**Kick-off: tracked carrier platform for the regional brigades**

The national civil protection agency is tendering for a battery-driven, remote-controlled tracked chassis. Its brigades will fit their own cameras, gas sensors, water nozzles or a small arm, and send it where crews can't safely go: flood banks, chemical yards, burnt-out halls. We plan for 200 a year.

**Carrying.** 100 kg on a flat top with room for an 800 x 400 mm payload frame. The payload's centre of mass may be 200 mm above the top.

**Size.** It goes through a 900 mm gate and rides in a vehicle bay 1250 mm long. Height without payload is at most 520 mm. The antenna doesn't count. Empty mass is 170 kg, the limit of the brigades' tail lifts.

**Going.** 1.6 m/s on the flat. Fully loaded, it drives up and down 35 degree banks, stands on them with the power cut, turns on the spot on tarmac, and climbs a 150 mm kerb. It keeps 100 mm of ground clearance between the tracks when loaded.

**Energy.** A 48 V system that runs 2.5 hours at a mean draw of 700 W. It charges from the brigades' 54.6 V, 20 A chargers.

**Surroundings.** Outdoors, -20 to 60 C, mud and grit, hosed down after each call: IP66 to IEC 60529.

**Control.** By 2.4 GHz radio, or from a payload computer over CAN on a five-pole M12 connector. The tender asks for an emergency stop on the machine that removes drive power and brings it to a stand.

**Upkeep.** The brigades repair their own machines with hand tools. They must be able to set the track tension from outside, and to change a drive motor without taking off a track.

Please come back with a layout, the load cases, and an honest verdict on every figure above.

**Design reasoning**

**What the bank and the tarmac ask**

I start with the mass, because everything hangs on it. My tally is hull and lid 54 kg, running gear 64, tracks 14, drives 32, battery 17, electronics 13: 194 kg, already over the 170 asked. I size for what I expect to build, so loaded it is 294 kg, or 2884 N.

On 35 degrees the pull is 2884 x sin 35 = 1654 N, or 827 N a track. The track's cords run 88 mm from the sprocket's centre, so each sprocket needs 73 N m. Turning on tarmac, with friction 0.8, 517 mm of ground contact and 600 mm between tracks, takes 0.8 x 2884 x 517 / (4 x 600) = 497 N a track, or 44 N m. The bank decides.

A 1500 W servo motor gives 4.8 N m; through 20:1, less losses, that is about 82 N m, with 200 N m at peak. That leaves 9 N m on the bank for running resistance. At 3600 rpm the sprocket turns three times a second, and nine teeth at 60 mm pitch give 1.62 m/s. The motor's 8 N m spring brake holds 160 N m at the drive shaft, twice what the bank needs.

**Getting the drive to the back of the track**

Motors across the hull would be simplest. Each is about 200 mm long and the hull is 416 mm wide inside, so two in line leave some 15 mm for both reducers. I lay them lengthwise on right-angle reducers instead. The middle stays free for braking resistors, and the battery lies flat in the front bay, behind a closed bulkhead from the drives' heat.

A sprocket directly on the drive shaft would save a chain. But the shaft must come out of the hull, whose floor ends at x = -357, while on a bank the weight moves aft and wants support further back. So the shaft sits at x = -276, and an arm swinging about it carries the sprocket 181 mm further aft, on a shock absorber. A 10B-1 chain drives it 1:1 and keeps its length as the arm swings. At 200 N m on a 43.2 mm pitch radius the chain pulls 4630 N, against a breaking load of about 22 kN. As the chain wears, eccentric bearing cups in the arm's cheeks move the sprocket up to 6 mm further out.

The shaft is 42CrMo4 in two 6006 bearings. The chain hangs 33 mm outside the outer one: 153 N m on 30 mm, or 58 MPa. Peak torque puts 65 MPa of shear on its 25 mm end, equivalent to 113 MPa; a yield of some 650 MPa leaves a factor of five for keyway and fatigue. At rated torque that bearing carries 2.4 kN, which gives about 18,000 hours.

**Kerbs at the front, stones underneath**

A wheel climbs a kerb well only if its axle is higher than the edge. One front wheel with its axle at 150 mm would be 260 mm across under a 20 mm track. Two smaller ones, a 130 mm wheel on the ground and a 145 mm wheel raised to 205 mm, have under 60 % of its disc area. Both ride on a sprung carrier.

Rigid road wheels would put a whole side's weight on one wheel over a stone. I use two bogies a side, each with a rocker and two wheels, pressing a shared pair of absorbers. If the bogies carry everything, each takes 721 N, and the absorbers see 721 x 94.5 / 61 = 1117 N. At 128 N/mm with 4 mm of preload, that uses 5 of their 20 mm.

The raised wheel also tensions the track. An ordinary soft tensioner would yield under reverse drive or braking and let slack reach the sprocket. Mine is caged: 37 mm of compression at 120 N/mm is 4440 N before it moves. By my estimate it stands fast up to 2500 N in the track; peak drive gives 200 / 0.088 = 2270 N. Springs can vary by that tenth, so each one's preload must be measured. It yields only to a stone or to the lifted rear arm. A jack screw sets the tension, reached from under the side plate.

**Keeping water out**

The hull is welded 304 stainless, 4 mm sides and a 3 mm belly folded from one sheet. Aluminium would be lighter, but stainless stands hosing and scraped paint. This choice costs me much of the excess mass.

The lid's 36 rim screws pass outside the hull walls, and the five in its cross bar end in blind threads, so none is a leak path. Steel rings stop the gasket at 2 mm. Only two shafts leave the hull, each through a lip seal. The ten hull screws a side have bonded seals. The servo drivers pass their heat through the heel to finned sinks outside, so no cooling air has to enter.

**Making 200 a year**

Nothing that we make ourselves needs a mould. Plates are laser cut, with bearing and bush seats bored afterwards. Wheels, pins and axles are turned. Links and large wheels are 6061, road wheels and top rollers acetal, axles and shock pins 42CrMo4. The bogies' and carriers' pivots, which run in plain bushes, are stainless 303. I keep plates flat and alike on both sides of the machine where I can. Tracks, chains, bearings, absorbers, motors, reducers and all electronics but the control board are bought.

**Wiring, assembly and service**

Battery current goes through a 200 A fuse, breaker and contactor to two drivers, in 35 mm2 and then 16 mm2 cable. No cable runs outside. One emergency stop contact opens the contactor and applies both brakes; the other removes the drivers' torque.

The hull is welded and coated first. Frame plates and pivot tubes go on from outside, then reducers and motors through the lid's opening. Arms, bogies and carriers are built aside and slid on; tracks, outer wheels, chains and covers follow. Then drivers, resistors, equipment shelf, control board and service panel go in, and the battery is plugged in last. The tube is screwed on from outside and the reducer from inside, so a motor lifts out with the track in place: there is 44 mm ahead of it for its 40 mm shaft.

**Verdicts**

- *Gate, bay, height:* met. 807 mm of 900 over the guard screws, 1107 mm of 1250 from cleat to lid, 466 mm of 520 over the lid screws.
- *Mass 170 kg:* missed, at an estimated 194 kg. Hull and lid must be seawater-resistant aluminium, which bears scraped paint too, half as thick again: 54 x 1.5 x 2.7 / 7.9 = 28 kg, which makes 168 kg and leaves 2 kg for moving the wheels. All of this is estimated, so the first machine must be weighed.
- *Payload:* met for a spread load. 1000 N on the larger lid bay gives 31 MPa, against a yield of about 210, and 1.4 mm of sag. A tall payload that pulls on a few of the lid's screws on a bank is to be tested.
- *Payload frame:* met for room, on a lid of 918 x 470 mm, missed for flatness: a row of screw heads stands 6 mm proud across the top, so a frame needs relief. In the thicker lid these heads must be countersunk. The frame also needs lugs to the lid's rim screws, which stand 25 mm outside its long edges.
- *1.6 m/s:* met by ratio, with 1.62 m/s, at less than rated torque; to be tested on a low battery.
- *35 degrees up:* to be tested. The torque is there, with just 9 N m to spare for running resistance, and the tracks need a friction of tan 35 = 0.70 on the ground. I estimate the drives hold full rating for about 12 minutes. But with the payload's centre 200 mm above the middle of the lid, the weight falls some 25 mm behind the last road wheel, onto the sprung arm. The last road wheels must move aft to keep it ahead of them; how far is to be worked out with the lighter hull, on which the payload tells more.
- *35 degrees down:* missed with a high payload. With the same high payload the weight falls only 18 mm behind the lower front wheels' axles, before any braking. Slowing by 0.4 m/s2 uses that up and tips it over, so these wheels must move forward, and the raised ones with them, or the two would touch; how far follows from locked brakes, and costs mass and turning torque. With a full battery the two 800 W resistors can't absorb a long descent at full speed, so the controller slows it.
- *Standing with power cut:* met on brake torque, 160 N m against 73. Whether it stands steady with a high payload is to be tested with the climb.
- *Turning on tarmac:* met on torque, 44 N m against 82. Moving the wheels apart raises the 44, but it would take over 900 mm of ground contact to need 82. The side load on the running gear is to be tested; I expect the bogie arms to be weakest, with 6.4 mm between their slot and the hole of the rocker's stop.
- *150 mm kerb:* to be tested, and forwards only; the rear sprocket's axle is just 114 mm high. The agency must say whether that will do.
- *Clearance 100 mm:* met under the hull, with 130 mm less about 10 mm of squat. Missed in a strip 10 mm wide beside each track, where the lower front wheels' axle nuts hang at about 75 mm; low-headed screws must replace them, within the track's width. Outside the tracks the chain cases hang to 54 mm.
- *2.5 hours:* 48 V x 40 Ah / 700 W = 2.7 hours on paper; missed at -20 C and with an aged pack, and to be tested hot. The run takes 91 % of the charge, which lithium cells don't give at -20 C or when aged, so the pack must be larger, and perhaps heated; that mass isn't in the 168 kg and must be saved elsewhere.
- *-20 to 60 C:* to be tested. I estimate the drive bay at 80 C on the hottest day, with parts rated for 85. The battery's own protection will shorten the run at 60 C, so a pack rated for that heat must be found.
- *IP66:* to be tested, and with it the wear of the running gear's plain bushes in mud and grit, which decides whether they need seals.
- *Charger, radio, CAN and emergency stop:* met by the fitted units, but for an emergency stop down a 35 degree bank. With friction 0.8 the locked tracks slow it by 0.8 m/s2, which tips it with a high payload; this is to be tested once the wheels have moved.
- *Upkeep:* met; track tension and motor change both need hand tools only, though payload, lid and equipment shelf come off first for a motor.

The model below has none of these changes yet. Its release waits for every one, and first for the lighter hull, for the tail lifts' sake, and for the wheels moved apart, for the banks'.

design.py (build123d, millimetres) builds the pieces and their assembly, and ends with product, the parts list, where each made piece names the folder of its shop programs. Its other words: bodies: what moves as one, the first standing still; joins: how the copies of a body hold; joints: a tree, each at 0 in the pose drawn; stops: copies that meet at the end of a range; loops: pins that close a linkage; couples: gears, screws, belts and cables; rolls: how it runs on the floor; springs: their two ends; cables: drawn only; order: each copy with the way it comes from, and how far; show: about six seconds of the product at work; along: threaded on before the wire is fixed; carries: the load of its use; yearly: how many are made in a year; spec: the ratings, loads, sizes and flows of such a product; drives: what moves each axis; tools: tool points with their payload; tolerances: datums, sizes and fits that matter, by piece. Part 1 of 4:

FILE: design.py
"""Tracked robot chassis, 1100 x 800 x 460: a sealed stainless hull between two sprung rubber tracks.

x points forward and z up; the right side is -y. On the running gear a place is (x, z), and u is measured outward from the middle of the track.
"""
import math

from build123d import *


def step(start, length, angle):
    """The place that lies length away from start, angle degrees from +x."""
    return start[0] + length * math.cos(math.radians(angle)), start[1] + length * math.sin(math.radians(angle))


def heading(start, end):
    return math.degrees(math.atan2(end[1] - start[1], end[0] - start[0]))


SIDES = {-1: "right", 1: "left"}
BOTH = (-1, 1)
LEAD = 0.5  # lead-in chamfer
PLAY = 0.5  # end play of a link on each side
TIGHT, SOFT_TIGHT, SHAFT_TIGHT, BUSH_TIGHT = 0.02, 0.2, 0.01, 0.1  # interference of a bearing in aluminium, in acetal (which grows 0.16 by 60 C) and on its shaft, and of a bush
JOURNAL = {25: 24.86, 40: 39.8, 70: 69.7}  # in plastic bushes, which shrink in frost
CLEAR = {3: 3.4, 4: 4.5, 5: 5.5, 6: 6.6, 8: 9, 10: 11, 12: 13}  # clearance holes
PITCH = {3: 0.5, 4: 0.7, 5: 0.8, 6: 1, 8: 1.25, 10: 1.5, 12: 1.75}
TAP_DRILL = {3: 2.5, 4: 3.3, 5: 4.2, 6: 5, 8: 6.8, 10: 8.5}
BOLT_HOLE = 12.3  # a close hole for the road wheels' M12
DRILL_POINT, CENTRE_D, AXLE_CENTRE_D = 140, 3, 4
WASHER_6, WASHER_8 = (6.4, 12, 1.6), (8.4, 16, 1.6)  # ISO 7089
SINK_D = 13.4  # countersink for ISO 10642 M6

# Hull
HULL_Y, SIDE_T, BELLY_T, BELLY_R = 212, 4, 3, 4  # half width
INSIDE_Y = HULL_Y - SIDE_T
DECK_Z, FLOOR_Z = 460, 130  # with the springs out; 120 is left under the floor with the payload on
LID_X, LID_Y, LID_T = (-368, 550), 235, 3
GASKET_T, GASKET_GAP = 3, 2  # closed-cell EPDM sponge, free and squeezed
LIMITER_D = {4: 8, 6: 10}  # the steel rings in the gaskets on which the covers' screws draw up
RIM_W, RIM_T, RIM_INSET, CROSS_T, CROSS_THREAD = 30, 12, 1, 20, 13
RIM_TOP = DECK_Z - LID_T - GASKET_GAP
RIM_Z, RIM_Y = RIM_TOP - RIM_T, LID_Y - RIM_INSET
RIM_X = LID_X[0] + RIM_INSET, LID_X[1] - RIM_INSET
BOW_X, BOW_Z, CHIN_X, HEEL_X = 525, 328, 377, -357
KNUCKLE, STERN_ANGLE = (-420, 302), 61.5
STERN_TOP = step(KNUCKLE, (RIM_Z - KNUCKLE[1]) / math.sin(math.radians(STERN_ANGLE)), STERN_ANGLE)
HULL_LINE = [STERN_TOP, KNUCKLE, (HEEL_X, FLOOR_Z), (CHIN_X, FLOOR_Z), (BOW_X, BOW_Z), (BOW_X, RIM_Z)]
CROSS_X, LID_PITCH, ROW_PITCH, LID_EDGE = 99, 80, 75, 9
END_XS = LID_X[0] + LID_EDGE, LID_X[1] - LID_EDGE
RAIL_XS = [END_XS[0], *(CROSS_X + k * LID_PITCH for k in range(-5, 6)), END_XS[1]]
ROW_YS, RAIL_Y = [k * ROW_PITCH for k in range(-2, 3)], 3 * ROW_PITCH
RIM_HOLES = [(x, s * RAIL_Y) for s in BOTH for x in RAIL_XS] + [(x, y) for x in END_XS for y in ROW_YS]
CROSS_HOLES = [(CROSS_X, y) for y in ROW_YS]
BULKHEAD_T = 2
BULKHEAD_X = CROSS_X + RIM_W / 2 - BULKHEAD_T  # under the cross bar's front edge, which leaves a motor 44 to draw its 40 of shaft
HEEL_ANGLE = heading((HEEL_X, FLOOR_Z), KNUCKLE)
SINK_Y, SINK_UP, SINK_W, SINK_L, SINK_BASE = 75, 78, 138, 110, 5  # two heat sinks up the outside of the heel, between the tracks and behind the drivers
FINS, FIN_H, FIN_T, FIN_PITCH, FIN_LANE, SINK_STUD_UP = 18, 36, 2, 8, 40, 35  # the two fins beside each lane give way to the nuts
SINK_HOLES = [(x * FIN_LANE, y * SINK_STUD_UP) for x in BOTH for y in BOTH]
EYE_Y, EYE_DROP, BOSS_D, BOSS_H, BOSS_SPIGOT, BOSS_HOLE = 170, 50, 28, 12, 16, 16.3  # towing eyes, down the lower stern from the knuckle
PANEL_UP, PANEL_W, PANEL_H, PANEL_T = 76, 384, 128, 3  # service panel, up the stern from the knuckle
HATCH_W, HATCH_H, HATCH_R = 344, 84, 8  # opening behind it
HATCH_BAR, HATCH_UP, HATCH_THREAD = (370, 20, 10), 54, 6  # a bar along each of its long edges
PANEL_XS = [k * 87.5 for k in range(-2, 3)]
PANEL_SCREWS = [(x, k * HATCH_UP) for k in BOTH for x in PANEL_XS]
WINDOW_AT, WINDOW_W, WINDOW_H, WINDOW_BASE, WINDOW_RISE = (-131, 0), 76, 124, 9, 34
WINDOW_SCREWS, INSERT_D, INSERT_L = [(x * 29, y * 36) for x in BOTH for y in BOTH], 7, 6.5
BREAKER_W, BREAKER_H, BREAKER_DEPTH, BREAKER_STUDS = 44, 66, 48, 12
AERIAL_AT, AERIAL_RISE, AERIAL_L, AERIAL_D, AERIAL_ANGLE, AERIAL_CAP = (-60, 20), 24, 215, 12, 17, (13.5, 12)
STOP_AT, POWER_AT, MODE_AT = (135, 0), (5, 22), (55, 22)
CAN_AT, CHARGE_AT, VENT_AT = (55, -22), (5, -22), (-45, -22)
SEAL_T, SEAL_GAP = 1, 0.8  # the rubber washer under each unit on the panel, free and squeezed
PANEL_HOLES = [(AERIAL_AT, 16.2), (STOP_AT, 22.3), (POWER_AT, 22.3), (MODE_AT, 22.3), (CAN_AT, 16.2), (CHARGE_AT, 20.2), (VENT_AT, 12.2)]

# Track
TRACK_Y, TRACK_W, TRACK_PITCH, LINKS = 300, 150, 60, 39
BELT_T, BAND_T, BAND_W, CORD = 11, 4, 84, 8  # the cords lie CORD under the inner face
LUG_H, LUG_BASE, LUG_TIP, LUG_U, LUG_TIP_U = 18, 23, 8, (22, 42), (29, 41)
CLEAT_H, CLEAT_BASE, CLEAT_TIP, CHEVRON = 9, 18, 9, 12
FIRST_CLEAT_X = -200

# Rear arm and drive
PIVOT, ARM_ANGLE = (-276, 196), 204.5
CHAIN_PITCH, CHAIN_TEETH, CHAIN_LINKS, ROLLER_D, CHAIN_U = 15.875, 17, 42, 10.16, 83.5  # ISO 606 10B-1
ARM_L = (CHAIN_LINKS - CHAIN_TEETH) / 2 * CHAIN_PITCH
CHAIN_R = CHAIN_PITCH / 2 / math.sin(math.pi / CHAIN_TEETH)
TOOTH_T, TOOTH_TIP_D, HUB_D = 9, 92, 56
HUB_U, HUB_END, TAPER, DRAW, END_WASHER_T = 73, CHAIN_U + TOOTH_T / 2, 1 / 10, 1, 6  # the chain wheels sit on cones, which end DRAW short of their washers
CONE_TIGHT = 0.045  # a chain wheel is drawn as it sits once its screw has pulled it 0.45 up the cone
SPROCKET = step(PIVOT, ARM_L, ARM_ANGLE)
SPROCKET_R, TEETH, TOOTH_R, FLANGE_T = 80, 9, 68, 6
STAR_U, STAR_T, TOOTH_D, GULLET, FLANGE_BORE = 26, 20, 16, (64, 13), 104  # gullet: radius of its centres, its own radius
STAR_OUT = STAR_U + STAR_T
CHAIN_PHASE, TOOTH_PHASE = ARM_ANGLE - 180, ARM_ANGLE - 3 * 360 / CHAIN_TEETH  # where the keys of the two chain wheels point
CHEEK_U, CHEEK_T, ARM_R, CHEEK_RECESS, RECESS_D = 54, 15, 58, 7, 88
CHEEK_OUT = CHEEK_U + CHEEK_T
THROW, CUP_D, CUP_LIP, CUP_FLANGE_D, CUP_FLANGE_T, NOTCH_D = 3, 76, 3, 100, 3, 8  # half a turn of the eccentric cups takes up 2 x THROW, 1.8% of chain wear
CUP_TOP = CHEEK_OUT + CUP_FLANGE_T
CUP_L = ARM_L + THROW  # a new chain has the cups' thick sides aft
INDEX_R, INDEX_D, INDEX_STEP, INDEX_HOLES, MARK_R, MARK_D, MARK_DEPTH, MARK_EVERY = 45, 4.2, 7, 26, 40, 2, 1, 5  # a screw in each cheek clocks its cup by one of these holes
AXLE_BEARING_U, CUP_FLOAT = 51.5, 0.02  # the sprocket axle's bearings start here; the inner one has CUP_FLOAT of play in its cup
SLIT, PINCH_R, PINCH_SEAT, PINCH_SINK_D, PINCH_THREAD = 2, 48, 12, 11, 14  # the screw that clamps a cup in its cheek
GUARD_U, GUARD_T, CASE_GASKET_W, NIPPLE_AT = 97, 3, 7, 98
GUARD_SCREWS = [(54, 0), (75, 23), (75, -23), (120, 0)]  # along and across the arm; the first stands 5 further aft, clear of the chain wheel
ARM_POSTS, POST_D, POST_NECK, POST_SPIGOT, POST_SINK, POST_SINK_D = [(98, 35), (98, -35)], 24, 18, 14, 6, 19
ARM_SWING = 22  # from the droop stop to the bump stop
LEVER_R, LEVER_ANGLE, LEVER_U, LEVER_T, LEVER_PIN_D = 60, 68, 11, 6, 12  # the levers stand between the rows of lugs
LEVER_PIN = step(PIVOT, LEVER_R, LEVER_ANGLE)
DOUBLER_T, DOUBLER_CORNER = 8, (-209, 270)  # stiffens the hull side round the pivot, and has the threads for the tube and for the reducer
REDUCER_FLANGE, REDUCER_PITCH = (130, 118, 9), (112, 102)  # it is screwed on from inside
REDUCER_HOLES = [(x * REDUCER_PITCH[0] / 2, y * REDUCER_PITCH[1] / 2) for x in BOTH for y in BOTH]
TUBE_D, TUBE_END, TUBE_FLANGE_D, TUBE_FLANGE_T, TUBE_SPIGOT, TUBE_PCD = 70, 71.5, 124, 10, SIDE_T + DOUBLER_T + 5, 96
TUBE_SHOULDER, SEAL_U, TUBE_BEARING_U = 57, 61, -84
ORING_D, ORING_CORD, ORING_GROOVE = 110, 3, (4, 2.3)  # outside the bolt circle
BONDED_8, BONDED_10 = (8.7, 14, 1), (10.7, 16, 1.5)  # bore, outside and thickness of the seals under the screws that pass the hull
SHAFT_D, SHAFT_IN, SHAFT_OUT, AXLE_SEAT = 25 + SHAFT_TIGHT, -181, HUB_END - DRAW, 36  # 25 k6
KEY_W, KEY_H, KEY_SINK, KEY_RISE, REDUCER_KEY_L, REDUCER_KEY_U = 8, 7, 4, 3.3, 50, -148  # DIN 6885
HUB_KEY_W, HUB_KEY_SINK, HUB_KEY_RISE, HUB_KEY_L = 6, 3.5, 2.8, 14  # DIN 6885; it clocks a chain wheel, whose cone carries the torque
STAR_KEY_W, STAR_KEY_H, STAR_KEY_SINK, STAR_KEY_L = 10, 8, 5, 25  # DIN 6885
MOTOR_Y, MOTOR_X, MOTOR_SIZE, MOTOR_PCD, RATIO = 140, -130, 110, 130, 20  # 110 frame servo motor on a right-angle reducer
MOTOR_PLUGS, PLUG_Z = {"power": 112, "brake": 150, "encoder": 183}, 76  # sockets, behind the flange and above the axis
SOCKET_D, SOCKET_THREAD, PLUG_L = {"power": 28, "brake": 16, "encoder": 22}, 10, 45  # no plug fits another socket; it stands PLUG_L over its own

# Suspension
SPAN, LINK_T = 32, 8  # link plates stand SPAN to each side of the middle
BUSH_25, BUSH_40, BUSH_70 = (25, 28, 35, 1.5, 11), (40, 44, 52, 2, 14), (70, 75, 83, 2, 10)  # bore, seat, flange, its thickness, length
FRAME_U = SPAN + LINK_T + BUSH_40[3] + PLAY
WALL_U, INNER_T, OUTER_T, SKIRT_U, SKIRT_T = HULL_Y - TRACK_Y, 12, 8, 76, 4  # the side plate stands outside the wheels
ROOT_U, STUB_SPIGOT, SPIGOT_L = WALL_U + INNER_T, 14, 6  # smaller than the hull screw's head and seal, so that the frame plate backs the wall under them
STUB_FLATS, FLAT_L = {24: 21, 34: 30}, 10  # for the spanner that holds a stub against its screw, by its diameter
DOWEL_D, DOWEL_L, DOWEL_R, DOWEL_HOLE = 5, 16, 17, 5.1  # clocks the carrier stub
BOGIE_X, BOGIE_GAP, BOGIE_L, BOGIE_ANGLE, BOGIE_W, BOGIE_PIN, CRANK_H = -49.5, 24, 114, 34, 40, 25, 61
ROAD_R, ROAD_W, ROAD_Z, ROAD_BASE, ROCKER_DROP, ROCKER_SCREWS = 34, 30, 58, 54, 22, 7.5
ROCKER_U, ROCKER_T = 16, 6  # the rocker plates run between the rows of lugs
ROCKER_SWING, ROCKER_STOP_R, ROCKER_STOP_ANGLE = 24, 29, 110  # two fingers of each rocker plate meet a bar between the bogie arms, this far and this way from the rocker's pin
ROCKER_STOP_D, ROCKER_STOP_PILOT, ROCKER_CRADLE_R, ROCKER_FINGER_R = 14, 8, 7.5, 4
FOOT = step((0, 0), BOGIE_L, -BOGIE_ANGLE)
BOGIES = {h: (BOGIE_X + h * BOGIE_GAP, ROAD_Z + ROCKER_DROP - FOOT[1]) for h in BOTH}
ROCKERS = {h: (BOGIES[h][0] + h * FOOT[0], ROAD_Z + ROCKER_DROP) for h in BOTH}
ROCKER_STOP = step(FOOT, ROCKER_STOP_R, ROCKER_STOP_ANGLE)
ROCKER_STOPS = {h: (BOGIES[h][0] + h * ROCKER_STOP[0], BOGIES[h][1] + ROCKER_STOP[1]) for h in BOTH}
ROADS = [(ROCKERS[h][0] + k * ROAD_BASE, ROAD_Z) for h in BOTH for k in BOTH]
SHOCK_L, SHOCK_STROKE, SHOCK_U, SHOCK_PIN, SHOCK_SEAT = 125, 20, 22, 16, 22  # as fitted
PIN_HOLE, ANCHOR_HOLE, PIN_PILOT, PIN_PILOT_L, PIN_STUD_L = 10, 10.2, 9.96, 7.5, 12.5  # plain pilots carry the shock pins and the anchors in their plates, and M8 nuts on washers only clamp them
SHOCK_SPARE = 1  # an absorber could go out this much further, so that its arm hangs on a stop and not on the piston
HEAVY_PIN, HEAVY_EYE_W, HEAVY_SEAT_D = 17, 2 * LEVER_U - 0.3, 41  # the single absorbers of the rear arm and of the raised wheel
RECOIL_SEAT_D = 53
SHOCK_COIL, REAR_COIL, RECOIL_COIL = (5.5, 30.5, 7), (7, 32, 7.5), (9.5, 43, 10.5)  # wire, mean diameter, turns with the two dead ones
CRANK = SHOCK_L / 2 - BOGIE_GAP, CRANK_H
CRANKS = {h: (BOGIES[h][0] + h * CRANK[0], BOGIES[h][1] + CRANK_H) for h in BOTH}
DROOP, POST_BAR = (62, 47), 24  # a post behind each crank keeps its bogie from dropping
DROOP_STOPS = [(BOGIES[h][0] + h * DROOP[0], BOGIES[h][1] + DROOP[1]) for h in BOTH]
CRADLE_R, FINGER_R = 14, 12  # the fingers with which the rear arm and the carrier meet their posts
CARRIER, CARRIER_PIN, DIAMOND_R, HORN = (181, 179), 40, 15, (283, 243)
PIN_THREAD, DIAMOND_HOLE = 14, 6  # depth of the threads in the rocker pins and the carrier stub; the holes for the stub's four screws
LOWER, LOWER_R, RAISED, RAISED_R = (295.5, 85), 65, (403, 205.5), 72.5
WHEEL_U, WHEEL_W, WHEEL_RIM, WHEEL_HUB, WHEEL_DISH, WHEEL_BLEND, WHEEL_LIP, WHEEL_PHASE = 45, 28, 7, 50, 8, 2, 4, 50
AXLE_WASHER, ROLLER_WASHER = (38, 3.5, 1), (40, 5, 2)  # they cover the bearings: diameter, thickness at the hub and at the rim
RAISED_HOLES, LOWER_HOLES = (44, 28), (39, 24)  # radius of their circle, diameter
AXLE_BODY, AXLE_END = 26, 85
TENSION_ANGLE, RECOIL, RECOIL_SEAT = 18, 16, 150  # the raised axle gives way along this line, on a caged spring whose far seat is RECOIL_SEAT behind it
SLIDE_ENDS, SLIDER_D, SLIDER_FLATS, SLIDER_FLANGE, SLIDE_PLAY = (-34, 25), 28, 24, (52, 3), 0.3  # its slots, and what runs in them
JACK_TIP, JACK_SOCKET, JACK_L = RECOIL_SEAT + 5, 12, 70  # the jack screw's tip behind the raised axle, how deep it stands in the absorber, its length
JACK_BACK, JACK_D, JACK_PILOT, JACK_FLAT, JACK_SEAT = 196, 28, 14, 11, 24
JACK = step(RAISED, -JACK_BACK, TENSION_ANGLE)
ROLLER, ROLLER_R, ROLLER_LIP, SPACER_BORE = (-93, 319), 39, 10, 21
ANCHORS = [step(LEVER_PIN, SHOCK_L, -1), step(HORN, -SHOCK_L, -3)]
SHOCKS = {"rear": (ANCHORS[0], LEVER_PIN), "bogie": (CRANKS[-1], CRANKS[1]), "front": (ANCHORS[1], HORN), "recoil": (RAISED, JACK)}
PAIRS = "bogie", "front"  # with the two single ones, six absorbers a side
SKIRT_POSTS, SKIRT_Z, ROLLER_NOTCH = [(-189, 201), (-196, 162)], 132, (-85, 326, -55)
FRAME_SCREWS = [*BOGIES.values(), *DROOP_STOPS]
STUBS = [*FRAME_SCREWS, CARRIER, *ANCHORS, ROLLER, *SKIRT_POSTS]
B6203, B3203, B6004, B6006, B6206 = (17, 40, 12), (17, 40, 17.5), (20, 42, 12), (30, 55, 13), (30, 62, 16)  # ISO 15: bore, outside, width
CLIP_30, CLIP_70 = (28.6, 1.5, 3.5, 5), (67, 2.5, 6.6, 8.1)  # DIN 471: groove, thickness, back, lugs
CLIP_40, CLIP_42, CLIP_55, CLIP_62 = (42.5, 1.75, 3.9, 5.8), (44.5, 1.75, 4.1, 5.9), (58, 2, 5, 6.8), (65, 2, 5.5, 7.3)  # DIN 472
CLIP_PLAY, AXLE_CLIP_U = 0.15, AXLE_BEARING_U + B6206[2]
CUP_SEAT = B6206[1]  # 62 J7: the cheek's clamp tightens it a little
ARM_SHOULDERS = -CHEEK_OUT - BUSH_70[3] - PLAY, CHEEK_OUT - CHEEK_RECESS + BUSH_70[3] + PLAY
TRACK_WHEELS = [(*ROADS[0], ROAD_R + BAND_T), (*LOWER, LOWER_R), (*RAISED, RAISED_R), (*ROLLER, ROLLER_R), (*SPROCKET, SPROCKET_R)]

# Inside the hull
BATTERY_X, BATTERY_L, BATTERY_W, BATTERY_H = 248, 240, 330, 156  # flat in the front bay, where it balances the drives and stays out of their heat
TRAY_L, TRAY_W, TRAY_T, TRAY_H, PAD_T, PAD_GAP = BATTERY_L + 4, BATTERY_W + 4, 2, 17, 10, 6.7
TRAY_WINDOW = BATTERY_L - 70, BATTERY_W - 70, 6  # the pad has it too
BILGE_Z = FLOOR_Z + BELLY_T
BATTERY_Z = BILGE_Z + TRAY_T + PAD_GAP
BATTERY_TOP = BATTERY_Z + BATTERY_H
HANDLE_Y, HANDLE_L, HANDLE_H, HANDLE_D = 135, 124, 48, 14
BATTERY_SOCKETS, SOCKET_X, SOCKET_H = {"plus": 68, "minus": -68, "charge": -98}, 40, 20  # y; the leads pass the bulkhead in line with them
ELBOW_H, ELBOW_L, GROMMET_HOLE = 29, 45, 20  # height and length of a battery plug's outlet
LEAD_Z = BATTERY_TOP + ELBOW_H
STRAP_W, STRAP_T, STRAP_FOOT, STRAP_XS, STRAP_Y = 30, 2, 25, [BATTERY_X + k * 90 for k in BOTH], TRAY_W / 2 + 2 * TRAY_T
STUD_Y, STUD_L, STUD_HOLE = STRAP_Y + 15, 16, 8  # a stud's hole clears its flange
STRAP_STUDS = [(x, s * STUD_Y) for x in STRAP_XS for s in BOTH]
RESISTOR_X, RESISTOR_Y, RESISTOR_SIZE, RESISTOR_PITCH, RESISTOR_FOOT = -92, 38, (299, 70, 30), 319, 3  # on the cooling plate between the motors
RESISTOR_STUDS = [(RESISTOR_X + k * RESISTOR_PITCH / 2, s * RESISTOR_Y) for s in BOTH for k in BOTH]
COOLER_X, COOLER_Y, COOLER_TONGUE, COOLER_T = (-200, 80), 180, (-265, 80), 4  # its tongue reaches aft between the reducers: x, half width
COOLER_TOP = BILGE_Z + COOLER_T
SHELF_X, SHELF_Y, SHELF_Z, SHELF_T = (-305, -44), 199, 300, 5  # it ends short of the motors' plugs
SHELF_WINDOWS, SHELF_WINDOW = [(-128, s * 138) for s in BOTH], (140, 76, 12)  # the fan's air comes back up through them
LEDGE_X, LEDGE_W, LEDGE_T, LEDGE_XS = (-300, -50), 25, 5, (-285, -175, -65)
SHELF_SCREWS = [(x, s * 191) for s in BOTH for x in LEDGE_XS]
FAN_X, FAN_DUCT, FAN_PITCH = -100, 76, 71.5  # it blows down through the shelf, over resistors and motors
FAN_SCREWS = [(FAN_X + x * FAN_PITCH / 2, y * FAN_PITCH / 2) for x in BOTH for y in BOTH]
DRIVER_Y, DRIVER_UP, DRIVER_SIZE, DRIVER_FOOT = 46, 90, (84, 150, 44), 4  # side by side up the inside of the heel, over the heat sinks
DRIVER_HOLES = [(x * 30, y * 67) for x in BOTH for y in BOTH]
DRIVER_PLUGS = {"plus": (-16, 36), "minus": (16, 36), "bus": (-28, 0), "motor": (0, 0), "encoder": (28, 0), "resistor": (0, -36)}  # along y, up the heel
FEET = {"contactor": [(-20, -26), (20, 26)], "fuse": [(-42, 0), (42, 0)], "minus": [(-19, 0), (19, 0)], "converter": [(-16, -43), (16, 43)], "receiver": [(0, -32), (0, 32)],
        "control fuse": [(0, -20), (0, 20)]}
UNITS_AT = {"contactor": (-270, 80), "fuse": (-150, BATTERY_SOCKETS["plus"]), "minus": (-75, BATTERY_SOCKETS["minus"]), "converter": (-178, -42), "receiver": (-235, 145), "control fuse": (-285, 145)}
UNIT_SCREWS = [(UNITS_AT[u][0] + x, UNITS_AT[u][1] + y) for u in FEET for x, y in FEET[u]]
PILLARS, PILLAR_H = [(-52, 30), (-212, 30)], 80  # the thin leads run aft in P-clips on pillars
CLAMP_BORE, CLAMP_REACH, CLAMP_WALL, CLAMP_TAB = 16, 15, 2.3, 1.8
BOARD_L, BOARD_W, BOARD_T, BOARD_R, BOARD_Z, STANDOFF_H = 110, 80, 1.6, 3, 368, 10
BOARD_HOLES = [(x * (BOARD_L / 2 - 4), y * (BOARD_W / 2 - 4)) for x in BOTH for y in BOTH] + [(0, 0)]
BOARD_PLUGS = {name: (x, y) for y, row in ((-31, ("supply", "stop", "left brake", "right brake", "contactor", "fan")), (31, ("CAN", "mode", "left driver", "right driver", "receiver")))
               for x, name in zip(range(-38, 40, 15 if y < 0 else 19), row)} | {"resistors": (-15, -6)}


# Sketch helpers

UP = (Align.CENTER, Align.CENTER, Align.MIN)
DOWN = (Align.CENTER, Align.CENTER, Align.MAX)


def runs(discs):
    """The straights that lead from each disc (x, y, r) to the next, anticlockwise, as (start, end, heading). A negative r is passed on its other side."""
    out = []
    for a, b in zip(discs, [*discs[1:], discs[0]]):
        way = heading(a, b) + math.degrees(math.asin((a[2] - b[2]) / math.dist(a[:2], b[:2])))
        out.append((step(a, a[2], way - 90), step(b, b[2], way - 90), way))
    return out


def wrap(*discs):
    """The outline that a taut band makes round the discs."""
    straights, edges = runs(discs), []
    for disc, (_, arrive, before), (leave, end, after) in zip(discs, [straights[-1], *straights], straights):
        turn = (after - before) % 360 if disc[2] > 0 else -((before - after) % 360)
        if disc[2]:
            edges.append(Edge.make_three_point_arc(arrive, step(disc, disc[2], before + turn / 2 - 90), leave))
        edges.append(Edge.make_line(leave, end))
    return Face(Wire(edges))


def half_section(*corners):
    """Half the section of a turned piece, from corners (diameter, z) or (diameter, z, chamfer)."""
    ring, points = [Vector(c[0] / 2, 0, c[1]) for c in corners], []
    for k, (corner, here) in enumerate(zip(corners, ring)):
        points += [here + (ring[n % len(ring)] - here).normalized() * corner[2] for n in (k - 1, k + 1)] if len(corner) > 2 else [here]
    return Face(Wire.make_polygon(points))


def both_ways(*steps):
    """The same of a piece whose two ends are alike, from the corners of one end."""
    return half_section(*[(c[0], -c[1], *c[2:]) for c in steps[::-1]], *steps)


def tapped(size, depth):
    """A blind tapped hole from z = 0 down: the thread, three pitches more of the tap drill, and its point."""
    core, floor = TAP_DRILL[size], -depth - 3 * PITCH[size]
    point = core / 2 / math.tan(math.radians(DRILL_POINT / 2))
    return Solid.revolve(half_section((0, 1), (size, 1), (size, -depth), (core, -depth), (core, floor), (0, floor - point)), 360, Axis.Z)


def end_face(z, way):
    """The end of a turned piece at z that looks along way."""
    return Plane((0, 0, z), (1, 0, 0), (0, 0, way))


def on_hull(start, angle, along, y=0, lift=0):
    """A place on the stern, along a slope that leaves start upward at angle: X across the hull, Y up the slope, Z out of it."""
    x, z = step(step(start, along, angle), lift, angle + 90)
    out = step((0, 0), 1, angle + 90)
    return Plane((x, y, z), (0, -1, 0), (out[0], 0, out[1])).location


def on_panel(spot=(0, 0), lift=GASKET_GAP + PANEL_T):
    """A place on the service panel; spot is (y, up the slope)."""
    return on_hull(KNUCKLE, STERN_ANGLE, PANEL_UP + spot[1], spot[0], lift)


def on_seal(spot):
    """Where a unit stands on the service panel."""
    return on_panel(spot) * Pos(0, 0, SEAL_GAP)


def on_heel(y, lift=0):
    return on_hull(KNUCKLE, HEEL_ANGLE, -EYE_DROP, y, lift)


def on_sink(side):
    return on_hull((HEEL_X, FLOOR_Z), HEEL_ANGLE, SINK_UP, side * SINK_Y)


def on_driver(side):
    """On the inner face of the heel: X along y, Y up the slope, Z into the hull."""
    return on_hull((HEEL_X, FLOOR_Z), HEEL_ANGLE, DRIVER_UP, side * DRIVER_Y, -BELLY_T) * Rot(0, 180, 0)


def across(spot):
    """A spot on the service panel in the panel's own sketch."""
    return -spot[0], spot[1]


def on_arm(spot):
    """The place (x, z) of a spot that is given along and across the rear arm."""
    return step(step(PIVOT, spot[0], ARM_ANGLE), spot[1], ARM_ANGLE + 90)


def finger(pivot, hub, post, way, bar=POST_BAR, cradle_r=CRADLE_R, tip_r=FINGER_R):
    """The outline of a finger that reaches from a hub and cradles a post; way is 1 if it lies anticlockwise of the post."""
    side = heading(pivot, post) + 90 * way
    cradle = step(post, bar / 2 - cradle_r, side)
    return wrap(*[(*pivot, hub), (*cradle, -cradle_r), (*step(cradle, cradle_r + tip_r + 1, side - 5 * way), tip_r)][::way])


# Hull

def pivot_holes(play, screw):
    """For the pivot tube's pilot and its six screws."""
    with BuildSketch(mode=Mode.PRIVATE) as holes, Locations(PIVOT):
        Circle(TUBE_D / 2 + play)
        with PolarLocations(TUBE_PCD / 2, 6):
            Circle(screw / 2)
    return holes.sketch


def make_hull_side():
    """Left bare of paint under the frame plate, the pivot tube and the seals, so that their screws keep their preload."""
    with BuildPart() as side:
        with BuildSketch() as outline:
            Polygon(*HULL_LINE, align=None)
            fillet(outline.vertices().sort_by(Axis.Y)[:4], BELLY_R + BELLY_T)
            with Locations(*STUBS):
                Circle(BONDED_10[0] / 2, mode=Mode.SUBTRACT)
            add(pivot_holes(0.25, CLEAR[8]), mode=Mode.SUBTRACT)
        extrude(amount=SIDE_T)
    return side.part


def make_pivot_doubler():
    """Leads the track's pull on the pivot tube into the floor, the stern and the ledge. Tube and reducer each have their own threads in it, so that either comes off alone"""
    with BuildPart() as doubler:
        with BuildSketch() as outline:
            Polygon(*HULL_LINE, align=None)
            offset(amount=-BELLY_T, kind=Kind.INTERSECTION)
            with Locations(DOUBLER_CORNER):
                Rectangle(DECK_Z, DECK_Z, align=Align.MAX, mode=Mode.INTERSECT)
            fillet(outline.vertices(), 10)
            add(pivot_holes(0.5, 8), mode=Mode.SUBTRACT)
            with Locations(PIVOT), Locations(*REDUCER_HOLES):
                Circle(8 / 2, mode=Mode.SUBTRACT)
        extrude(amount=DOUBLER_T)
    return doubler.part


def make_hull_belly():
    """Left bare of paint under the cooling plate, the drivers and the heat sinks."""
    with BuildPart() as belly:
        with BuildSketch(Plane.XZ):
            with BuildLine():
                FilletPolyline(*HULL_LINE, radius=BELLY_R + BELLY_T)
                offset(amount=BELLY_T, side=Side.LEFT, kind=Kind.INTERSECTION)
            make_face()
        extrude(amount=INSIDE_Y, both=True)
        with BuildSketch(Plane(on_panel(lift=0))):
            RectangleRounded(HATCH_W, HATCH_H, HATCH_R)
            with Locations(*PANEL_SCREWS):
                Circle(CLEAR[4] / 2)
        with BuildSketch(*[Plane(on_heel(s * EYE_Y)) for s in BOTH]):
            Circle(BOSS_HOLE / 2)
        extrude(amount=-BELLY_T, mode=Mode.SUBTRACT)
    return belly.part


def make_rim_rail():
    with BuildPart() as rail:
        with BuildSketch():
            with Locations((sum(RIM_X) / 2, RIM_Y - RAIL_Y - RIM_W / 2)):
                Rectangle(RIM_X[1] - RIM_X[0], RIM_W)
            with Locations(*[(x, 0) for x in RAIL_XS]):
                Circle(CLEAR[6] / 2, mode=Mode.SUBTRACT)
        extrude(amount=RIM_T / 2, both=True)
    return rail.part


def make_rim_end():
    with BuildPart() as bar:
        with BuildSketch():
            with Locations((LID_EDGE - RIM_INSET - RIM_W / 2, 0)):
                Rectangle(RIM_W, 2 * (RIM_Y - RIM_W))
            with Locations(*[(0, y) for y in ROW_YS]):
                Circle(CLEAR[6] / 2, mode=Mode.SUBTRACT)
        extrude(amount=RIM_T / 2, both=True)
    return bar.part


def make_cross_bar():
    with BuildPart() as bar:
        Box(RIM_W, 2 * (RIM_Y - RIM_W), CROSS_T)
        with Locations(*[(0, y, CROSS_T / 2) for y in ROW_YS]):
            add(tapped(6, CROSS_THREAD), mode=Mode.SUBTRACT)  # blind, so that no water gets in
    return bar.part


def make_hatch_bar():
    """Welded tight all round behind the stern; its blind threads hold the service panel"""
    with BuildPart() as bar:
        Box(*HATCH_BAR, align=(Align.CENTER, Align.CENTER, Align.MAX))
        with Locations(*[(x, 0) for x in PANEL_XS]):
            add(tapped(4, HATCH_THREAD), mode=Mode.SUBTRACT)
    return bar.part


def make_bulkhead():
    """Shuts the battery's bay off from the warm air of the drive bay. X is across the hull and Y its height"""
    high = RIM_TOP - CROSS_T
    with BuildPart() as bulkhead:
        with BuildSketch() as outline:
            with Locations((0, (BILGE_Z + high) / 2)):
                Rectangle(2 * INSIDE_Y, high - BILGE_Z)
            chamfer(outline.vertices(), 10)  # clear of the hull's seams
            with Locations(*[(y, LEAD_Z) for y in BATTERY_SOCKETS.values()]):
                Circle(GROMMET_HOLE / 2, mode=Mode.SUBTRACT)
            with Locations(*[(x, BOARD_Z + y) for x, y in BOARD_HOLES]):
                Circle(3 / 2, mode=Mode.SUBTRACT)
        extrude(amount=BULKHEAD_T)
    return bulkhead.part


def make_shelf_ledge():
    """Angle 25 x 25 x 5, with its heel on the X axis"""
    with BuildPart() as ledge:
        with BuildSketch(Plane.YZ.offset(LEDGE_X[0])):
            Rectangle(LEDGE_W, LEDGE_T, align=Align.MIN)
            Rectangle(LEDGE_T, LEDGE_W, align=Align.MIN)
        extrude(amount=LEDGE_X[1] - LEDGE_X[0])
        with Locations(*[(x, INSIDE_Y + y, LEDGE_T) for x, y in SHELF_SCREWS if y < 0]):
            Hole(5 / 2)
    return ledge.part


def make_battery_tray():
    with BuildPart() as tray:
        for plane, span, run in ((Plane.YZ, TRAY_W, TRAY_L), (Plane.XZ, TRAY_L, TRAY_W)):
            with BuildSketch(plane):
                with Locations((0, TRAY_H)):
                    RectangleRounded(span + 2 * TRAY_T, 2 * TRAY_H, 2 * TRAY_T)
                    RectangleRounded(span, 2 * (TRAY_H - TRAY_T), TRAY_T, mode=Mode.SUBTRACT)
                    Rectangle(2 * span, 2 * TRAY_H, align=(Align.CENTER, Align.MIN), mode=Mode.SUBTRACT)
            extrude(amount=run / 2 - 3 * TRAY_T, both=True)
        with BuildSketch():
            RectangleRounded(*TRAY_WINDOW)
        extrude(amount=TRAY_T, mode=Mode.SUBTRACT)
    return tray.part


def make_eye_boss():
    with BuildPart() as boss:
        revolve(half_section((0, -BOSS_H), (BOSS_SPIGOT, -BOSS_H, LEAD), (BOSS_SPIGOT, 0), (BOSS_D, 0), (BOSS_D, BOSS_H, 1), (0, BOSS_H)), Axis.Z)
        with Locations((0, 0, BOSS_H)):
            add(tapped(8, 16), mode=Mode.SUBTRACT)
    return boss.part


def make_lid():
    with BuildPart() as lid:
        with BuildSketch():
            with Locations((sum(LID_X) / 2, 0)):
                RectangleRounded(LID_X[1] - LID_X[0], 2 * LID_Y, 2)
            with Locations(*RIM_HOLES, *CROSS_HOLES):
                Circle(7 / 2, mode=Mode.SUBTRACT)
        extrude(amount=LID_T)
    return lid.part


def make_lid_gasket():
    bays = (RIM_X[0] + RIM_W, CROSS_X - RIM_W / 2), (CROSS_X + RIM_W / 2, RIM_X[1] - RIM_W)
    with BuildPart() as gasket:
        with BuildSketch():
            with Locations((sum(RIM_X) / 2, 0)):
                RectangleRounded(RIM_X[1] - RIM_X[0], 2 * RIM_Y, 2)
            for aft, fore in bays:
                with Locations(((aft + fore) / 2, 0)):
                    RectangleRounded(fore - aft, 2 * (RIM_Y - RIM_W), 4, mode=Mode.SUBTRACT)
            with Locations(*RIM_HOLES, *CROSS_HOLES):
                Circle(LIMITER_D[6] / 2, mode=Mode.SUBTRACT)
        extrude(amount=GASKET_T)
    return gasket.part


def make_service_panel():
    with BuildPart() as panel:
        with BuildSketch():
            RectangleRounded(PANEL_W, PANEL_H, 6)
            with Locations(*PANEL_SCREWS):
                Circle(CLEAR[4] / 2, mode=Mode.SUBTRACT)
            for spot, d in PANEL_HOLES:
                with Locations(across(spot)):
                    Circle(d / 2, mode=Mode.SUBTRACT)
            with Locations(across(WINDOW_AT)):
                RectangleRounded(BREAKER_W + 3, BREAKER_H + 3, 2, mode=Mode.SUBTRACT)
                with Locations(*WINDOW_SCREWS):
                    Circle(CLEAR[4] / 2, mode=Mode.SUBTRACT)
        extrude(amount=PANEL_T)
    return panel.part


def make_panel_gasket():
    with BuildPart() as gasket:
        with BuildSketch():
            RectangleRounded(PANEL_W, PANEL_H, 6)
            RectangleRounded(HATCH_W, HATCH_H, HATCH_R, mode=Mode.SUBTRACT)
            with Locations(*PANEL_SCREWS):
                Circle(LIMITER_D[4] / 2, mode=Mode.SUBTRACT)
        extrude(amount=GASKET_T)
    return gasket.part


def make_window_gasket():
    with BuildPart() as gasket:
        with BuildSketch():
            RectangleRounded(WINDOW_W, WINDOW_H, 5)
            RectangleRounded(BREAKER_W + 1, BREAKER_H + 1, 1, mode=Mode.SUBTRACT)
            with Locations(*WINDOW_SCREWS):
                Circle(INSERT_D / 2, mode=Mode.SUBTRACT)
        extrude(amount=GASKET_T)
    return gasket.part


def make_equipment_shelf():
    """Carries the switchgear and the fan, and lifts out for work on the drives"""
    with BuildPart() as shelf:
        with BuildSketch():
            with Locations((sum(SHELF_X) / 2, 0)):
                RectangleRounded(SHELF_X[1] - SHELF_X[0], 2 * SHELF_Y, 8)
            for spots, d in ((SHELF_SCREWS, 6), (PILLARS, 5), (UNIT_SCREWS + FAN_SCREWS, 4), ([(FAN_X, 0)], FAN_DUCT), ([(ROLLER[0], s * INSIDE_Y) for s in BOTH], 36)):  # the notches pass the roller axles' screws
                with Locations(*spots):
                    Circle(d / 2, mode=Mode.SUBTRACT)
            with Locations(*SHELF_WINDOWS):
                RectangleRounded(*SHELF_WINDOW, mode=Mode.SUBTRACT)
        extrude(amount=SHELF_T)
    return shelf.part


def make_cooling_plate():
    """Bedded in heat-conducting paste on the bare floor, it stores the braking resistors' heat and spreads it over 0.11 m2 of the belly"""
    with BuildPart() as plate:
        with BuildSketch() as outline:
            for aft, half in ((COOLER_X[0], COOLER_Y), COOLER_TONGUE):
                with Locations((COOLER_X[1], 0)):
                    Rectangle(COOLER_X[1] - aft, 2 * half, align=(Align.MAX, Align.CENTER))
            fillet(outline.vertices(), 10)
            with Locations(*RESISTOR_STUDS):
                Circle(STUD_HOLE / 2, mode=Mode.SUBTRACT)
        extrude(amount=COOLER_T)
    return plate.part


FIN_XS = [x for x in ((k - (FINS - 1) / 2) * FIN_PITCH for k in range(FINS)) if abs(abs(x) - FIN_LANE) >= FIN_PITCH]


def make_heat_sink():
    """Bedded in heat-conducting sealant on the bare heel, it takes a driver's heat to the outside air with no opening in the hull; its fins run up the slope"""
    with BuildPart() as sink:
        with BuildSketch(Plane.XZ):
            Rectangle(SINK_W, SINK_BASE, align=(Align.CENTER, Align.MIN))
            with Locations(*[(x, SINK_BASE) for x in FIN_XS]):
                Rectangle(FIN_T, FIN_H, align=(Align.CENTER, Align.MIN))
        extrude(amount=SINK_L / 2, both=True)
        with Locations(*[(*spot, SINK_BASE) for spot in SINK_HOLES]):
            Hole(STUD_HOLE / 2, SINK_BASE)
    return sink.part


STRAP_LINE = [(s * y, z) for s, way in ((-1, 1), (1, -1)) for y, z in [(STRAP_Y + STRAP_FOOT, 0), (STRAP_Y, 0), (STRAP_Y, BATTERY_TOP - BILGE_Z)][::way]]


def make_battery_strap():
    middle = [(y, z + STRAP_T / 2) for y, z in STRAP_LINE]
    with BuildPart() as strap:
        with BuildLine(Plane.YZ) as path:
            FilletPolyline(*middle, radius=1.5 * STRAP_T)
        with BuildSketch(Plane.XZ.offset(-middle[0][0])):
            Rectangle(STRAP_W, STRAP_T, align=(Align.CENTER, Align.MIN))
        sweep(path=path.line)
        with Locations(*[(0, s * STUD_Y, STRAP_T) for s in BOTH]):
            Hole(STUD_HOLE / 2)
    return strap.part


def make_battery_pad():
    """Presses the battery up against its straps with about four times its weight"""
    with BuildPart() as pad:
        with BuildSketch():
            RectangleRounded(BATTERY_L - 10, BATTERY_W - 10, 6)
            RectangleRounded(*TRAY_WINDOW, mode=Mode.SUBTRACT)
        extrude(amount=PAD_T)
    return pad.part


def make_control_board():
    with BuildPart() as board:
        with BuildSketch():
            RectangleRounded(BOARD_L, BOARD_W, BOARD_R)
            with Locations(*BOARD_HOLES):
                Circle(3.2 / 2, mode=Mode.SUBTRACT)
        extrude(amount=BOARD_T)
    return board.part


# Side frames

def make_inner_frame_plate():
    with BuildPart() as plate:
        with BuildSketch():
            add(wrap((*SKIRT_POSTS[1], 17), (*BOGIES[-1], 22), (*BOGIES[1], 22), (*CARRIER, 30), (*ANCHORS[1], 22), (*ROLLER, 22), (*SKIRT_POSTS[0], 17)))
            add(wrap((-90, 195, 14), (-10, 195, 14), (15, 245, 14), (-70, 262, 14)), mode=Mode.SUBTRACT)
            add(wrap((80, 190, 14), (118, 195, 14), (108, 228, 14), (66, 236, 14)), mode=Mode.SUBTRACT)
            with Locations(*STUBS):
                Circle(STUB_SPIGOT / 2, mode=Mode.SUBTRACT)
            with Locations(step(CARRIER, DOWEL_R, 0)):
                Circle(DOWEL_HOLE / 2, mode=Mode.SUBTRACT)
        extrude(amount=INNER_T)
    return plate.part


def make_outer_frame_plate():
    with BuildPart() as plate:
        with BuildSketch():
            add(wrap((*BOGIES[-1], 18), (*BOGIES[1], 18), (*CARRIER, 30), (*ANCHORS[1], 18), (80, 289, 16), (-14, 297, 14), ROLLER_NOTCH, (*ANCHORS[0], 18), (*DROOP_STOPS[0], 18)))
            with Locations((BOGIE_X, CRANKS[1][1] + 4)):
                RectangleRounded(SHOCK_L + 28, 40, 14, mode=Mode.SUBTRACT)  # the bogies' shock pins swing here
            add(wrap((68, 185, 14), (120, 192, 14), (108, 240, 14), (68, 262, 14)), mode=Mode.SUBTRACT)
            with Locations(*FRAME_SCREWS):
                Circle(CLEAR[10] / 2, mode=Mode.SUBTRACT)
            with Locations(*ANCHORS):
                Circle(ANCHOR_HOLE / 2, mode=Mode.SUBTRACT)
            with Locations(CARRIER), PolarLocations(DIAMOND_R, 4):
                Circle(DIAMOND_HOLE / 2, mode=Mode.SUBTRACT)
        extrude(amount=OUTER_T)
    return plate.part


def make_side_plate():
    with BuildPart() as plate:
        with BuildSketch() as outline:
            with BuildLine():
                Polyline((-237, 140), (-237, SKIRT_Z), (BOGIE_X - 31, SKIRT_Z), (BOGIE_X - 11, 106), (BOGIE_X + 11, 106), (BOGIE_X + 31, SKIRT_Z), (199, SKIRT_Z))
                RadiusArc((199, SKIRT_Z), (296, 202), 119)
                RadiusArc((296, 202), (309, 255), 90)
                Polyline((309, 255), (304, 263), (-36, 308))
                RadiusArc((-36, 308), (-137, 307), -ROLLER_NOTCH[2])
                Polyline((-137, 307), (-231, 272), (-233, 257))
                RadiusArc((-233, 257), (-237, 140), 73)
            make_face()
            fillet(outline.vertices(), 3)
            with Locations(*SKIRT_POSTS):
                Circle(CLEAR[8] / 2, mode=Mode.SUBTRACT)
            with Locations(CARRIER), PolarLocations(DIAMOND_R, 4):
                Circle(CLEAR[5] / 2, mode=Mode.SUBTRACT)
        extrude(amount=SKIRT_T)
    return plate.part


def stub(*steps):
    """A stub that stands out from the inner frame plate, z = u: a pilot with the thread for its hull screw, then the corners in steps, and spanner flats at its root."""
    with BuildPart(mode=Mode.PRIVATE) as piece:
        pilot, root = STUB_SPIGOT - 0.04, steps[0][0]
        revolve(half_section((0, ROOT_U - SPIGOT_L), (pilot, ROOT_U - SPIGOT_L, LEAD), (pilot, ROOT_U), *steps, (0, steps[-1][1])), Axis.Z)
        with Locations(end_face(ROOT_U - SPIGOT_L, -1)):
            add(tapped(10, 21), mode=Mode.SUBTRACT)
        if root in STUB_FLATS:
            with BuildSketch(Plane.XY.offset(ROOT_U)), GridLocations(0, STUB_FLATS[root] + root, 1, 2):
                Rectangle(root, root)
            extrude(amount=FLAT_L, mode=Mode.SUBTRACT)
    return piece.part


def make_bogie_stub():
    journal, shoulder = JOURNAL[BOGIE_PIN], -SPAN - LINK_T - BUSH_25[3] - PLAY
    with BuildPart() as piece:
        add(stub((34, ROOT_U, LEAD), (34, shoulder, LEAD), (journal, shoulder), (journal, FRAME_U, 1)))
        with Locations(end_face(FRAME_U, 1)):
            add(tapped(10, 20), mode=Mode.SUBTRACT)
    return piece.part


def make_carrier_stub():
    journal = JOURNAL[CARRIER_PIN]
    with BuildPart() as piece:
        add(stub((48, ROOT_U, LEAD), (48, -FRAME_U, LEAD), (journal, -FRAME_U), (journal, FRAME_U, 1)))
        with Locations(end_face(FRAME_U, 1)), PolarLocations(DIAMOND_R, 4):
            add(tapped(5, PIN_THREAD), mode=Mode.SUBTRACT)
        with Locations(end_face(ROOT_U, -1)), Locations((DOWEL_R, 0)):
            Hole(DOWEL_D / 2, DOWEL_L / 2 + 1)
    return piece.part


def pin_end(pin, u, plate):
    """The corners of a journal that ends at u, of the pilot that stands in the plate there, and of the thread beyond."""
    return [(pin - 0.06, u, 0.3), (PIN_PILOT, u), (PIN_PILOT, u + PIN_PILOT_L, LEAD), (8, u + PIN_PILOT_L), (8, u + plate + PIN_STUD_L, 0.8)]


def anchor(pin, shoulder):
    with BuildPart() as piece:
        add(stub((POST_BAR, ROOT_U, LEAD), (POST_BAR, -shoulder, LEAD), (pin - 0.06, -shoulder), *pin_end(pin, FRAME_U, OUTER_T)))
    return piece.part


def make_shock_anchor():
    """Holds the front pair of absorbers; the carrier's fingers rest on its body and on its spacer"""
    return anchor(SHOCK_PIN, SPAN)


def make_rear_anchor():
    return anchor(HEAVY_PIN, LEVER_U)


def make_roller_axle():
    seat = WHEEL_U + ROLLER_LIP + B6004[2]
    with BuildPart() as piece:
        add(stub((34, ROOT_U, LEAD), (34, -seat - 3, LEAD), (26, -seat - 3), (26, -seat, 0.3), (B6004[0], -seat), (B6004[0], seat - 1, LEAD), (12, seat - 1), (12, AXLE_END + 2, 1.2)))
    return piece.part


def plain_post(end, size, depth):
    with BuildPart() as piece:
        add(stub((POST_BAR, ROOT_U, LEAD), (POST_BAR, end, LEAD)))
        with Locations(end_face(end, 1)):
            add(tapped(size, depth), mode=Mode.SUBTRACT)
    return piece.part


def make_side_plate_post():
    """The lower one is also the rear arm's droop stop, and the upper one its bump stop"""
    return plain_post(SKIRT_U, 8, 19)


def make_bogie_stop():
    """Takes the shock absorbers' thrust off a bogie that hangs free, so that the other one stays sprung"""
    return plain_post(FRAME_U, 10, 20)


def sleeve(bore, outside, length):
    with BuildPart() as piece:
        revolve(half_section((bore, 0), (outside, 0, 0.3), (outside, length, 0.3), (bore, length, 0.3)), Axis.Z)
    return piece.part


def make_anchor_spacer():
    return sleeve(SHOCK_PIN + 0.2, POST_BAR, FRAME_U - SPAN - 0.2)


def make_rear_anchor_spacer():
    return sleeve(HEAVY_PIN + 0.2, POST_BAR, FRAME_U - LEVER_U - 0.2)


def make_roller_spacer():
    return sleeve(SPACER_BORE, 25, 2 * (WHEEL_U + ROLLER_LIP))


def hub_washer(outside, thickness, rim):
    """Its hub bears on the inner ring only, and its rim covers the seal and the circlip."""
    with BuildPart() as washer:
        revolve(half_section((12.3, 0), (25, 0, 0.3), (25, thickness - rim), (outside, thickness - rim), (outside, thickness, 0.3), (12.3, thickness, 0.3)), Axis.Z)
    return washer.part


def make_roller_washer():
    return hub_washer(*ROLLER_WASHER)


def make_axle_washer():
    return hub_washer(*AXLE_WASHER)


def make_axle_spacer():
    return sleeve(B3203[0] + 0.2, 24, WHEEL_U + WHEEL_LIP - SPAN - LINK_T)


def make_post_sleeve():
    """Faced to suit the lever's plate, so that the cheeks keep their distance"""
    return sleeve(POST_NECK + 0.2, POST_D, CHEEK_U - LEVER_U - LEVER_T)


def make_side_plate_spacer():
    with BuildPart() as spacer:
        length = SKIRT_U - FRAME_U - OUTER_T
        revolve(half_section((0, 0), (44, 0, LEAD), (44, length, LEAD), (0, length)), Axis.Z)
        with Locations((0, 0, length)), PolarLocations(DIAMOND_R, 4):
            Hole(DIAMOND_HOLE / 2)
    return spacer.part


def wheel_section(radius, bearing, clip, lip, tight):
    """One wheel of a pair that runs outside the lugs. Its bearing goes in from the top, against a lip, behind a circlip."""
    seat, groove = bearing[1] - tight, lip + bearing[2]
    return half_section((seat - 5, 0), (2 * radius, 0, 1.5), (2 * radius, WHEEL_W, 1.5), (seat, WHEEL_W, 1), (seat, groove + clip[1] + CLIP_PLAY), (clip[0], groove + clip[1] + CLIP_PLAY),
                        (clip[0], groove), (seat, groove), (seat, lip), (seat - 5, lip))


def make_top_roller():
    with BuildPart() as roller:
        revolve(wheel_section(ROLLER_R, B6004, CLIP_42, ROLLER_LIP, SOFT_TIGHT), Axis.Z)
    return roller.part

def front_wheel(radius, holes):
    with BuildPart() as wheel:
        revolve(wheel_section(radius, B3203, CLIP_40, WHEEL_LIP, TIGHT), Axis.Z)
        with BuildSketch(Plane.XY.offset(WHEEL_W)):
            Circle(radius - WHEEL_RIM)
            Circle(WHEEL_HUB / 2, mode=Mode.SUBTRACT)
        extrude(amount=-WHEEL_DISH, mode=Mode.SUBTRACT)
        fillet(wheel.edges(Select.LAST).group_by(Axis.Z)[0], WHEEL_BLEND)
        with Locations((0, 0, WHEEL_W)), PolarLocations(holes[0], 6):
            Hole(holes[1] / 2)
    return wheel.part


def make_raised_wheel():
    return front_wheel(RAISED_R, RAISED_HOLES)


def make_lower_wheel():
    return front_wheel(LOWER_R, LOWER_HOLES)


# Bogies

def make_bogie_arm():
    """A bell crank: the long leg carries the rocker, the short one presses the shock absorbers that both bogies share."""
    half, corner = BOGIE_W / 2, 14

    def on_leg(along, aside):
        return step(step((0, 0), along, -BOGIE_ANGLE), aside, 90 - BOGIE_ANGLE)

    with BuildPart() as arm:
        with BuildSketch() as outline:
            add(wrap((0, 0, half), (*on_leg(BOGIE_L + 2, -4), corner), (*on_leg(BOGIE_L + 5, half - corner), corner), (*on_leg(45, half + 12), -12), (*CRANK, 13), (9, 42, -15)))
            with Locations(ROCKER_STOP):
                Circle(ROCKER_STOP_PILOT / 2 + 5)  # the stop bar's eye stands clear of the slot
                Circle(ROCKER_STOP_PILOT / 2, mode=Mode.SUBTRACT)
            fillet(outline.face().outer_wire().vertices().sort_by_distance(ROCKER_STOP)[:2], 10)
            with Locations(on_leg(62, 0)):
                SlotOverall(64, 14, rotation=-BOGIE_ANGLE, mode=Mode.SUBTRACT)
            Circle(BUSH_25[1] / 2, mode=Mode.SUBTRACT)
            with Locations(CRANK):
                Circle(PIN_HOLE / 2, mode=Mode.SUBTRACT)
            with Locations(FOOT), GridLocations(0, 2 * ROCKER_SCREWS, 1, 2):
                Circle(CLEAR[6] / 2, mode=Mode.SUBTRACT)
        extrude(amount=LINK_T)
    return arm.part


def make_rocker_plate():
    """Its fingers end the swing both ways, before a wheel meets a post or a nut the arm."""
    axles, hub = [(k * ROAD_BASE, -ROCKER_DROP) for k in BOTH], 21
    with BuildPart() as plate:
        with BuildSketch():
            add(wrap((0, 0, hub), (*axles[0], 13), (0, -331, -300), (*axles[1], 13)))
            for way in BOTH:
                angle = ROCKER_STOP_ANGLE + way * ROCKER_SWING
                bar = step((0, 0), ROCKER_STOP_R, angle)
                add(finger((0, 0), hub - 1, bar, way, ROCKER_STOP_D, ROCKER_CRADLE_R, ROCKER_FINGER_R))
                cradle, run_in = step(bar, ROCKER_STOP_D / 2 - ROCKER_CRADLE_R, angle + 90 * way), step((0, 0), ROCKER_STOP_R, angle - 16 * way)
                add(wrap((*cradle, ROCKER_CRADLE_R), (*run_in, ROCKER_CRADLE_R)), mode=Mode.SUBTRACT)
            Circle(BUSH_25[1] / 2, mode=Mode.SUBTRACT)
            with Locations(*axles):
                Circle(BOLT_HOLE / 2, mode=Mode.SUBTRACT)
            with Locations(*[(k * 29, -15) for k in BOTH]):
                SlotOverall(16, 9, mode=Mode.SUBTRACT)
        extrude(amount=ROCKER_T)
    return plate.part


def make_rocker_pin():
    """Its collar stands between the flanges of the rocker's bushes."""
    collar = ROCKER_U - BUSH_25[3] - PLAY
    with BuildPart() as pin:
        revolve(both_ways((32, collar, LEAD), (JOURNAL[BOGIE_PIN], collar), (JOURNAL[BOGIE_PIN], SPAN, LEAD), (0, SPAN)), Axis.Z)
        with Locations(*[end_face(k * SPAN, k) for k in BOTH]), GridLocations(0, 2 * ROCKER_SCREWS, 1, 2):
            add(tapped(6, PIN_THREAD), mode=Mode.SUBTRACT)
    return pin.part


def make_rocker_stop():
    """Shut in between a bogie's arms"""
    pilot, end = ROCKER_STOP_PILOT - 0.1, SPAN + LINK_T - 1
    with BuildPart() as bar:
        revolve(both_ways((ROCKER_STOP_D, SPAN - 0.1, LEAD), (pilot, SPAN - 0.1), (pilot, end, LEAD), (0, end)), Axis.Z)
    return bar.part


def make_shock_pin():
    """With 12.5 kN in a nut, its shoulder presses on the plate with 120 MPa, half of what that bears"""
    end = pin_end(SHOCK_PIN, SPAN, LINK_T)
    with BuildPart() as pin:
        revolve(both_ways(*end, (0, end[-1][1])), Axis.Z)
    return pin.part


def make_road_wheel():
    half, seat = ROAD_W / 2, B6203[1] - SOFT_TIGHT
    lip = half - B6203[2]
    with BuildPart() as wheel:
        revolve(half_section((seat, -half, 1), (2 * ROAD_R, -half, 3), (2 * ROAD_R, half, 3), (seat, half, 1), (seat, lip), (seat - 6, lip), (seat - 6, -lip), (seat, -lip)), Axis.Z)
    return wheel.part


def make_wheel_sleeve():
    """Two meet in the middle of a road wheel and take the bolt's pull off its bearings"""
    collar = ROAD_W / 2 + 0.1
    with BuildPart() as piece:
        revolve(half_section((12.2, 0), (B6203[0], 0, LEAD), (B6203[0], collar), (23, collar), (23, ROCKER_U), (12.2, ROCKER_U, 0.3)), Axis.Z)
    return piece.part


# Front carrier

def make_carrier_plate():
    with BuildPart() as plate:
        with BuildSketch():
            add(wrap((*CARRIER, 32), (195, 138, -8), (*JACK, 13), (238, 105, -30), (*LOWER, 30), (*RAISED, 31), (343, 213, -12), (*HORN, 13), (254, 222, -14)))  # notched for the jack's spanner, and blended wide into the lower wheel's leg
            add(finger(CARRIER, 26, ANCHORS[1], 1))  # droop stop
            with Locations((273, 174)):
                SlotOverall(98, 17, mode=Mode.SUBTRACT)
            with Locations((333, 119)):
                SlotOverall(36, 16, rotation=heading(LOWER, RAISED), mode=Mode.SUBTRACT)
            with Locations(step(RAISED, sum(SLIDE_ENDS) / 2, TENSION_ANGLE)):
                RectangleRounded(SLIDE_ENDS[1] - SLIDE_ENDS[0], SLIDER_FLATS + SLIDE_PLAY, 8, rotation=TENSION_ANGLE, mode=Mode.SUBTRACT)  # the raised axle slides here
            for spot, d in ((CARRIER, BUSH_40[1]), (LOWER, B3203[0] + 0.3), (HORN, PIN_HOLE), (JACK, JACK_PILOT + 0.3), ((300, 211), 16)):
                with Locations(spot):
                    Circle(d / 2, mode=Mode.SUBTRACT)
        extrude(amount=LINK_T)
    return plate.part


AXLE_STUD = [(B3203[0], WHEEL_U + WHEEL_LIP + B3203[2] - 1, LEAD), (12, WHEEL_U + WHEEL_LIP + B3203[2] - 1), (12, AXLE_END, 1.2), (AXLE_CENTRE_D, AXLE_END),
             (0, AXLE_END - AXLE_CENTRE_D / 2 / math.tan(math.radians(30)))]  # each end has a centre


def make_wheel_axle():
    with BuildPart() as axle:
        revolve(both_ways((AXLE_BODY, SPAN, LEAD), (B3203[0], SPAN), *AXLE_STUD), Axis.Z)
    return axle.part


def make_raised_axle():
    """Its nuts draw bearings, sliders and the recoil absorber's eye up to one stack, which stays free in the carrier's slots."""
    with BuildPart() as axle:
        revolve(both_ways(*AXLE_STUD), Axis.Z)
    return axle.part


SLIDER_U = HEAVY_EYE_W / 2, SPAN - SLIDE_PLAY, SPAN + LINK_T + SLIDE_PLAY  # its inner end, and the faces between which the carrier plate runs


def make_axle_slider():
    """Runs on two flats in a carrier plate's slot, behind a flange that keeps the axle square; z = u"""
    (start, face, end), (flange, thickness), bore = SLIDER_U, SLIDER_FLANGE, B3203[0] + 0.2
    with BuildPart() as slider:
        revolve(half_section((bore, start), (SLIDER_D, start, LEAD), (SLIDER_D, face - thickness), (flange, face - thickness, LEAD), (flange, face, LEAD), (SLIDER_D, face), (SLIDER_D, end, LEAD),
                             (bore, end, 0.3)), Axis.Z)
        with BuildSketch(Plane.XY.offset(face)), GridLocations(0, SLIDER_FLATS + SLIDER_D, 1, 2):
            Rectangle(SLIDER_D, SLIDER_D)
        extrude(amount=end - face, mode=Mode.SUBTRACT)
    return slider.part


def make_slider_cap():
    """Covers the slot from outside, so that the raised axle also ties the carrier plates"""
    (flange, thickness), bore, length = SLIDER_FLANGE, B3203[0] + 0.2, WHEEL_U + WHEEL_LIP - SLIDER_U[2]
    with BuildPart() as cap:
        revolve(half_section((bore, 0), (flange, 0), (flange, thickness, LEAD), (24, thickness), (24, length, 0.3), (bore, length, 0.3)), Axis.Z)
    return cap.part
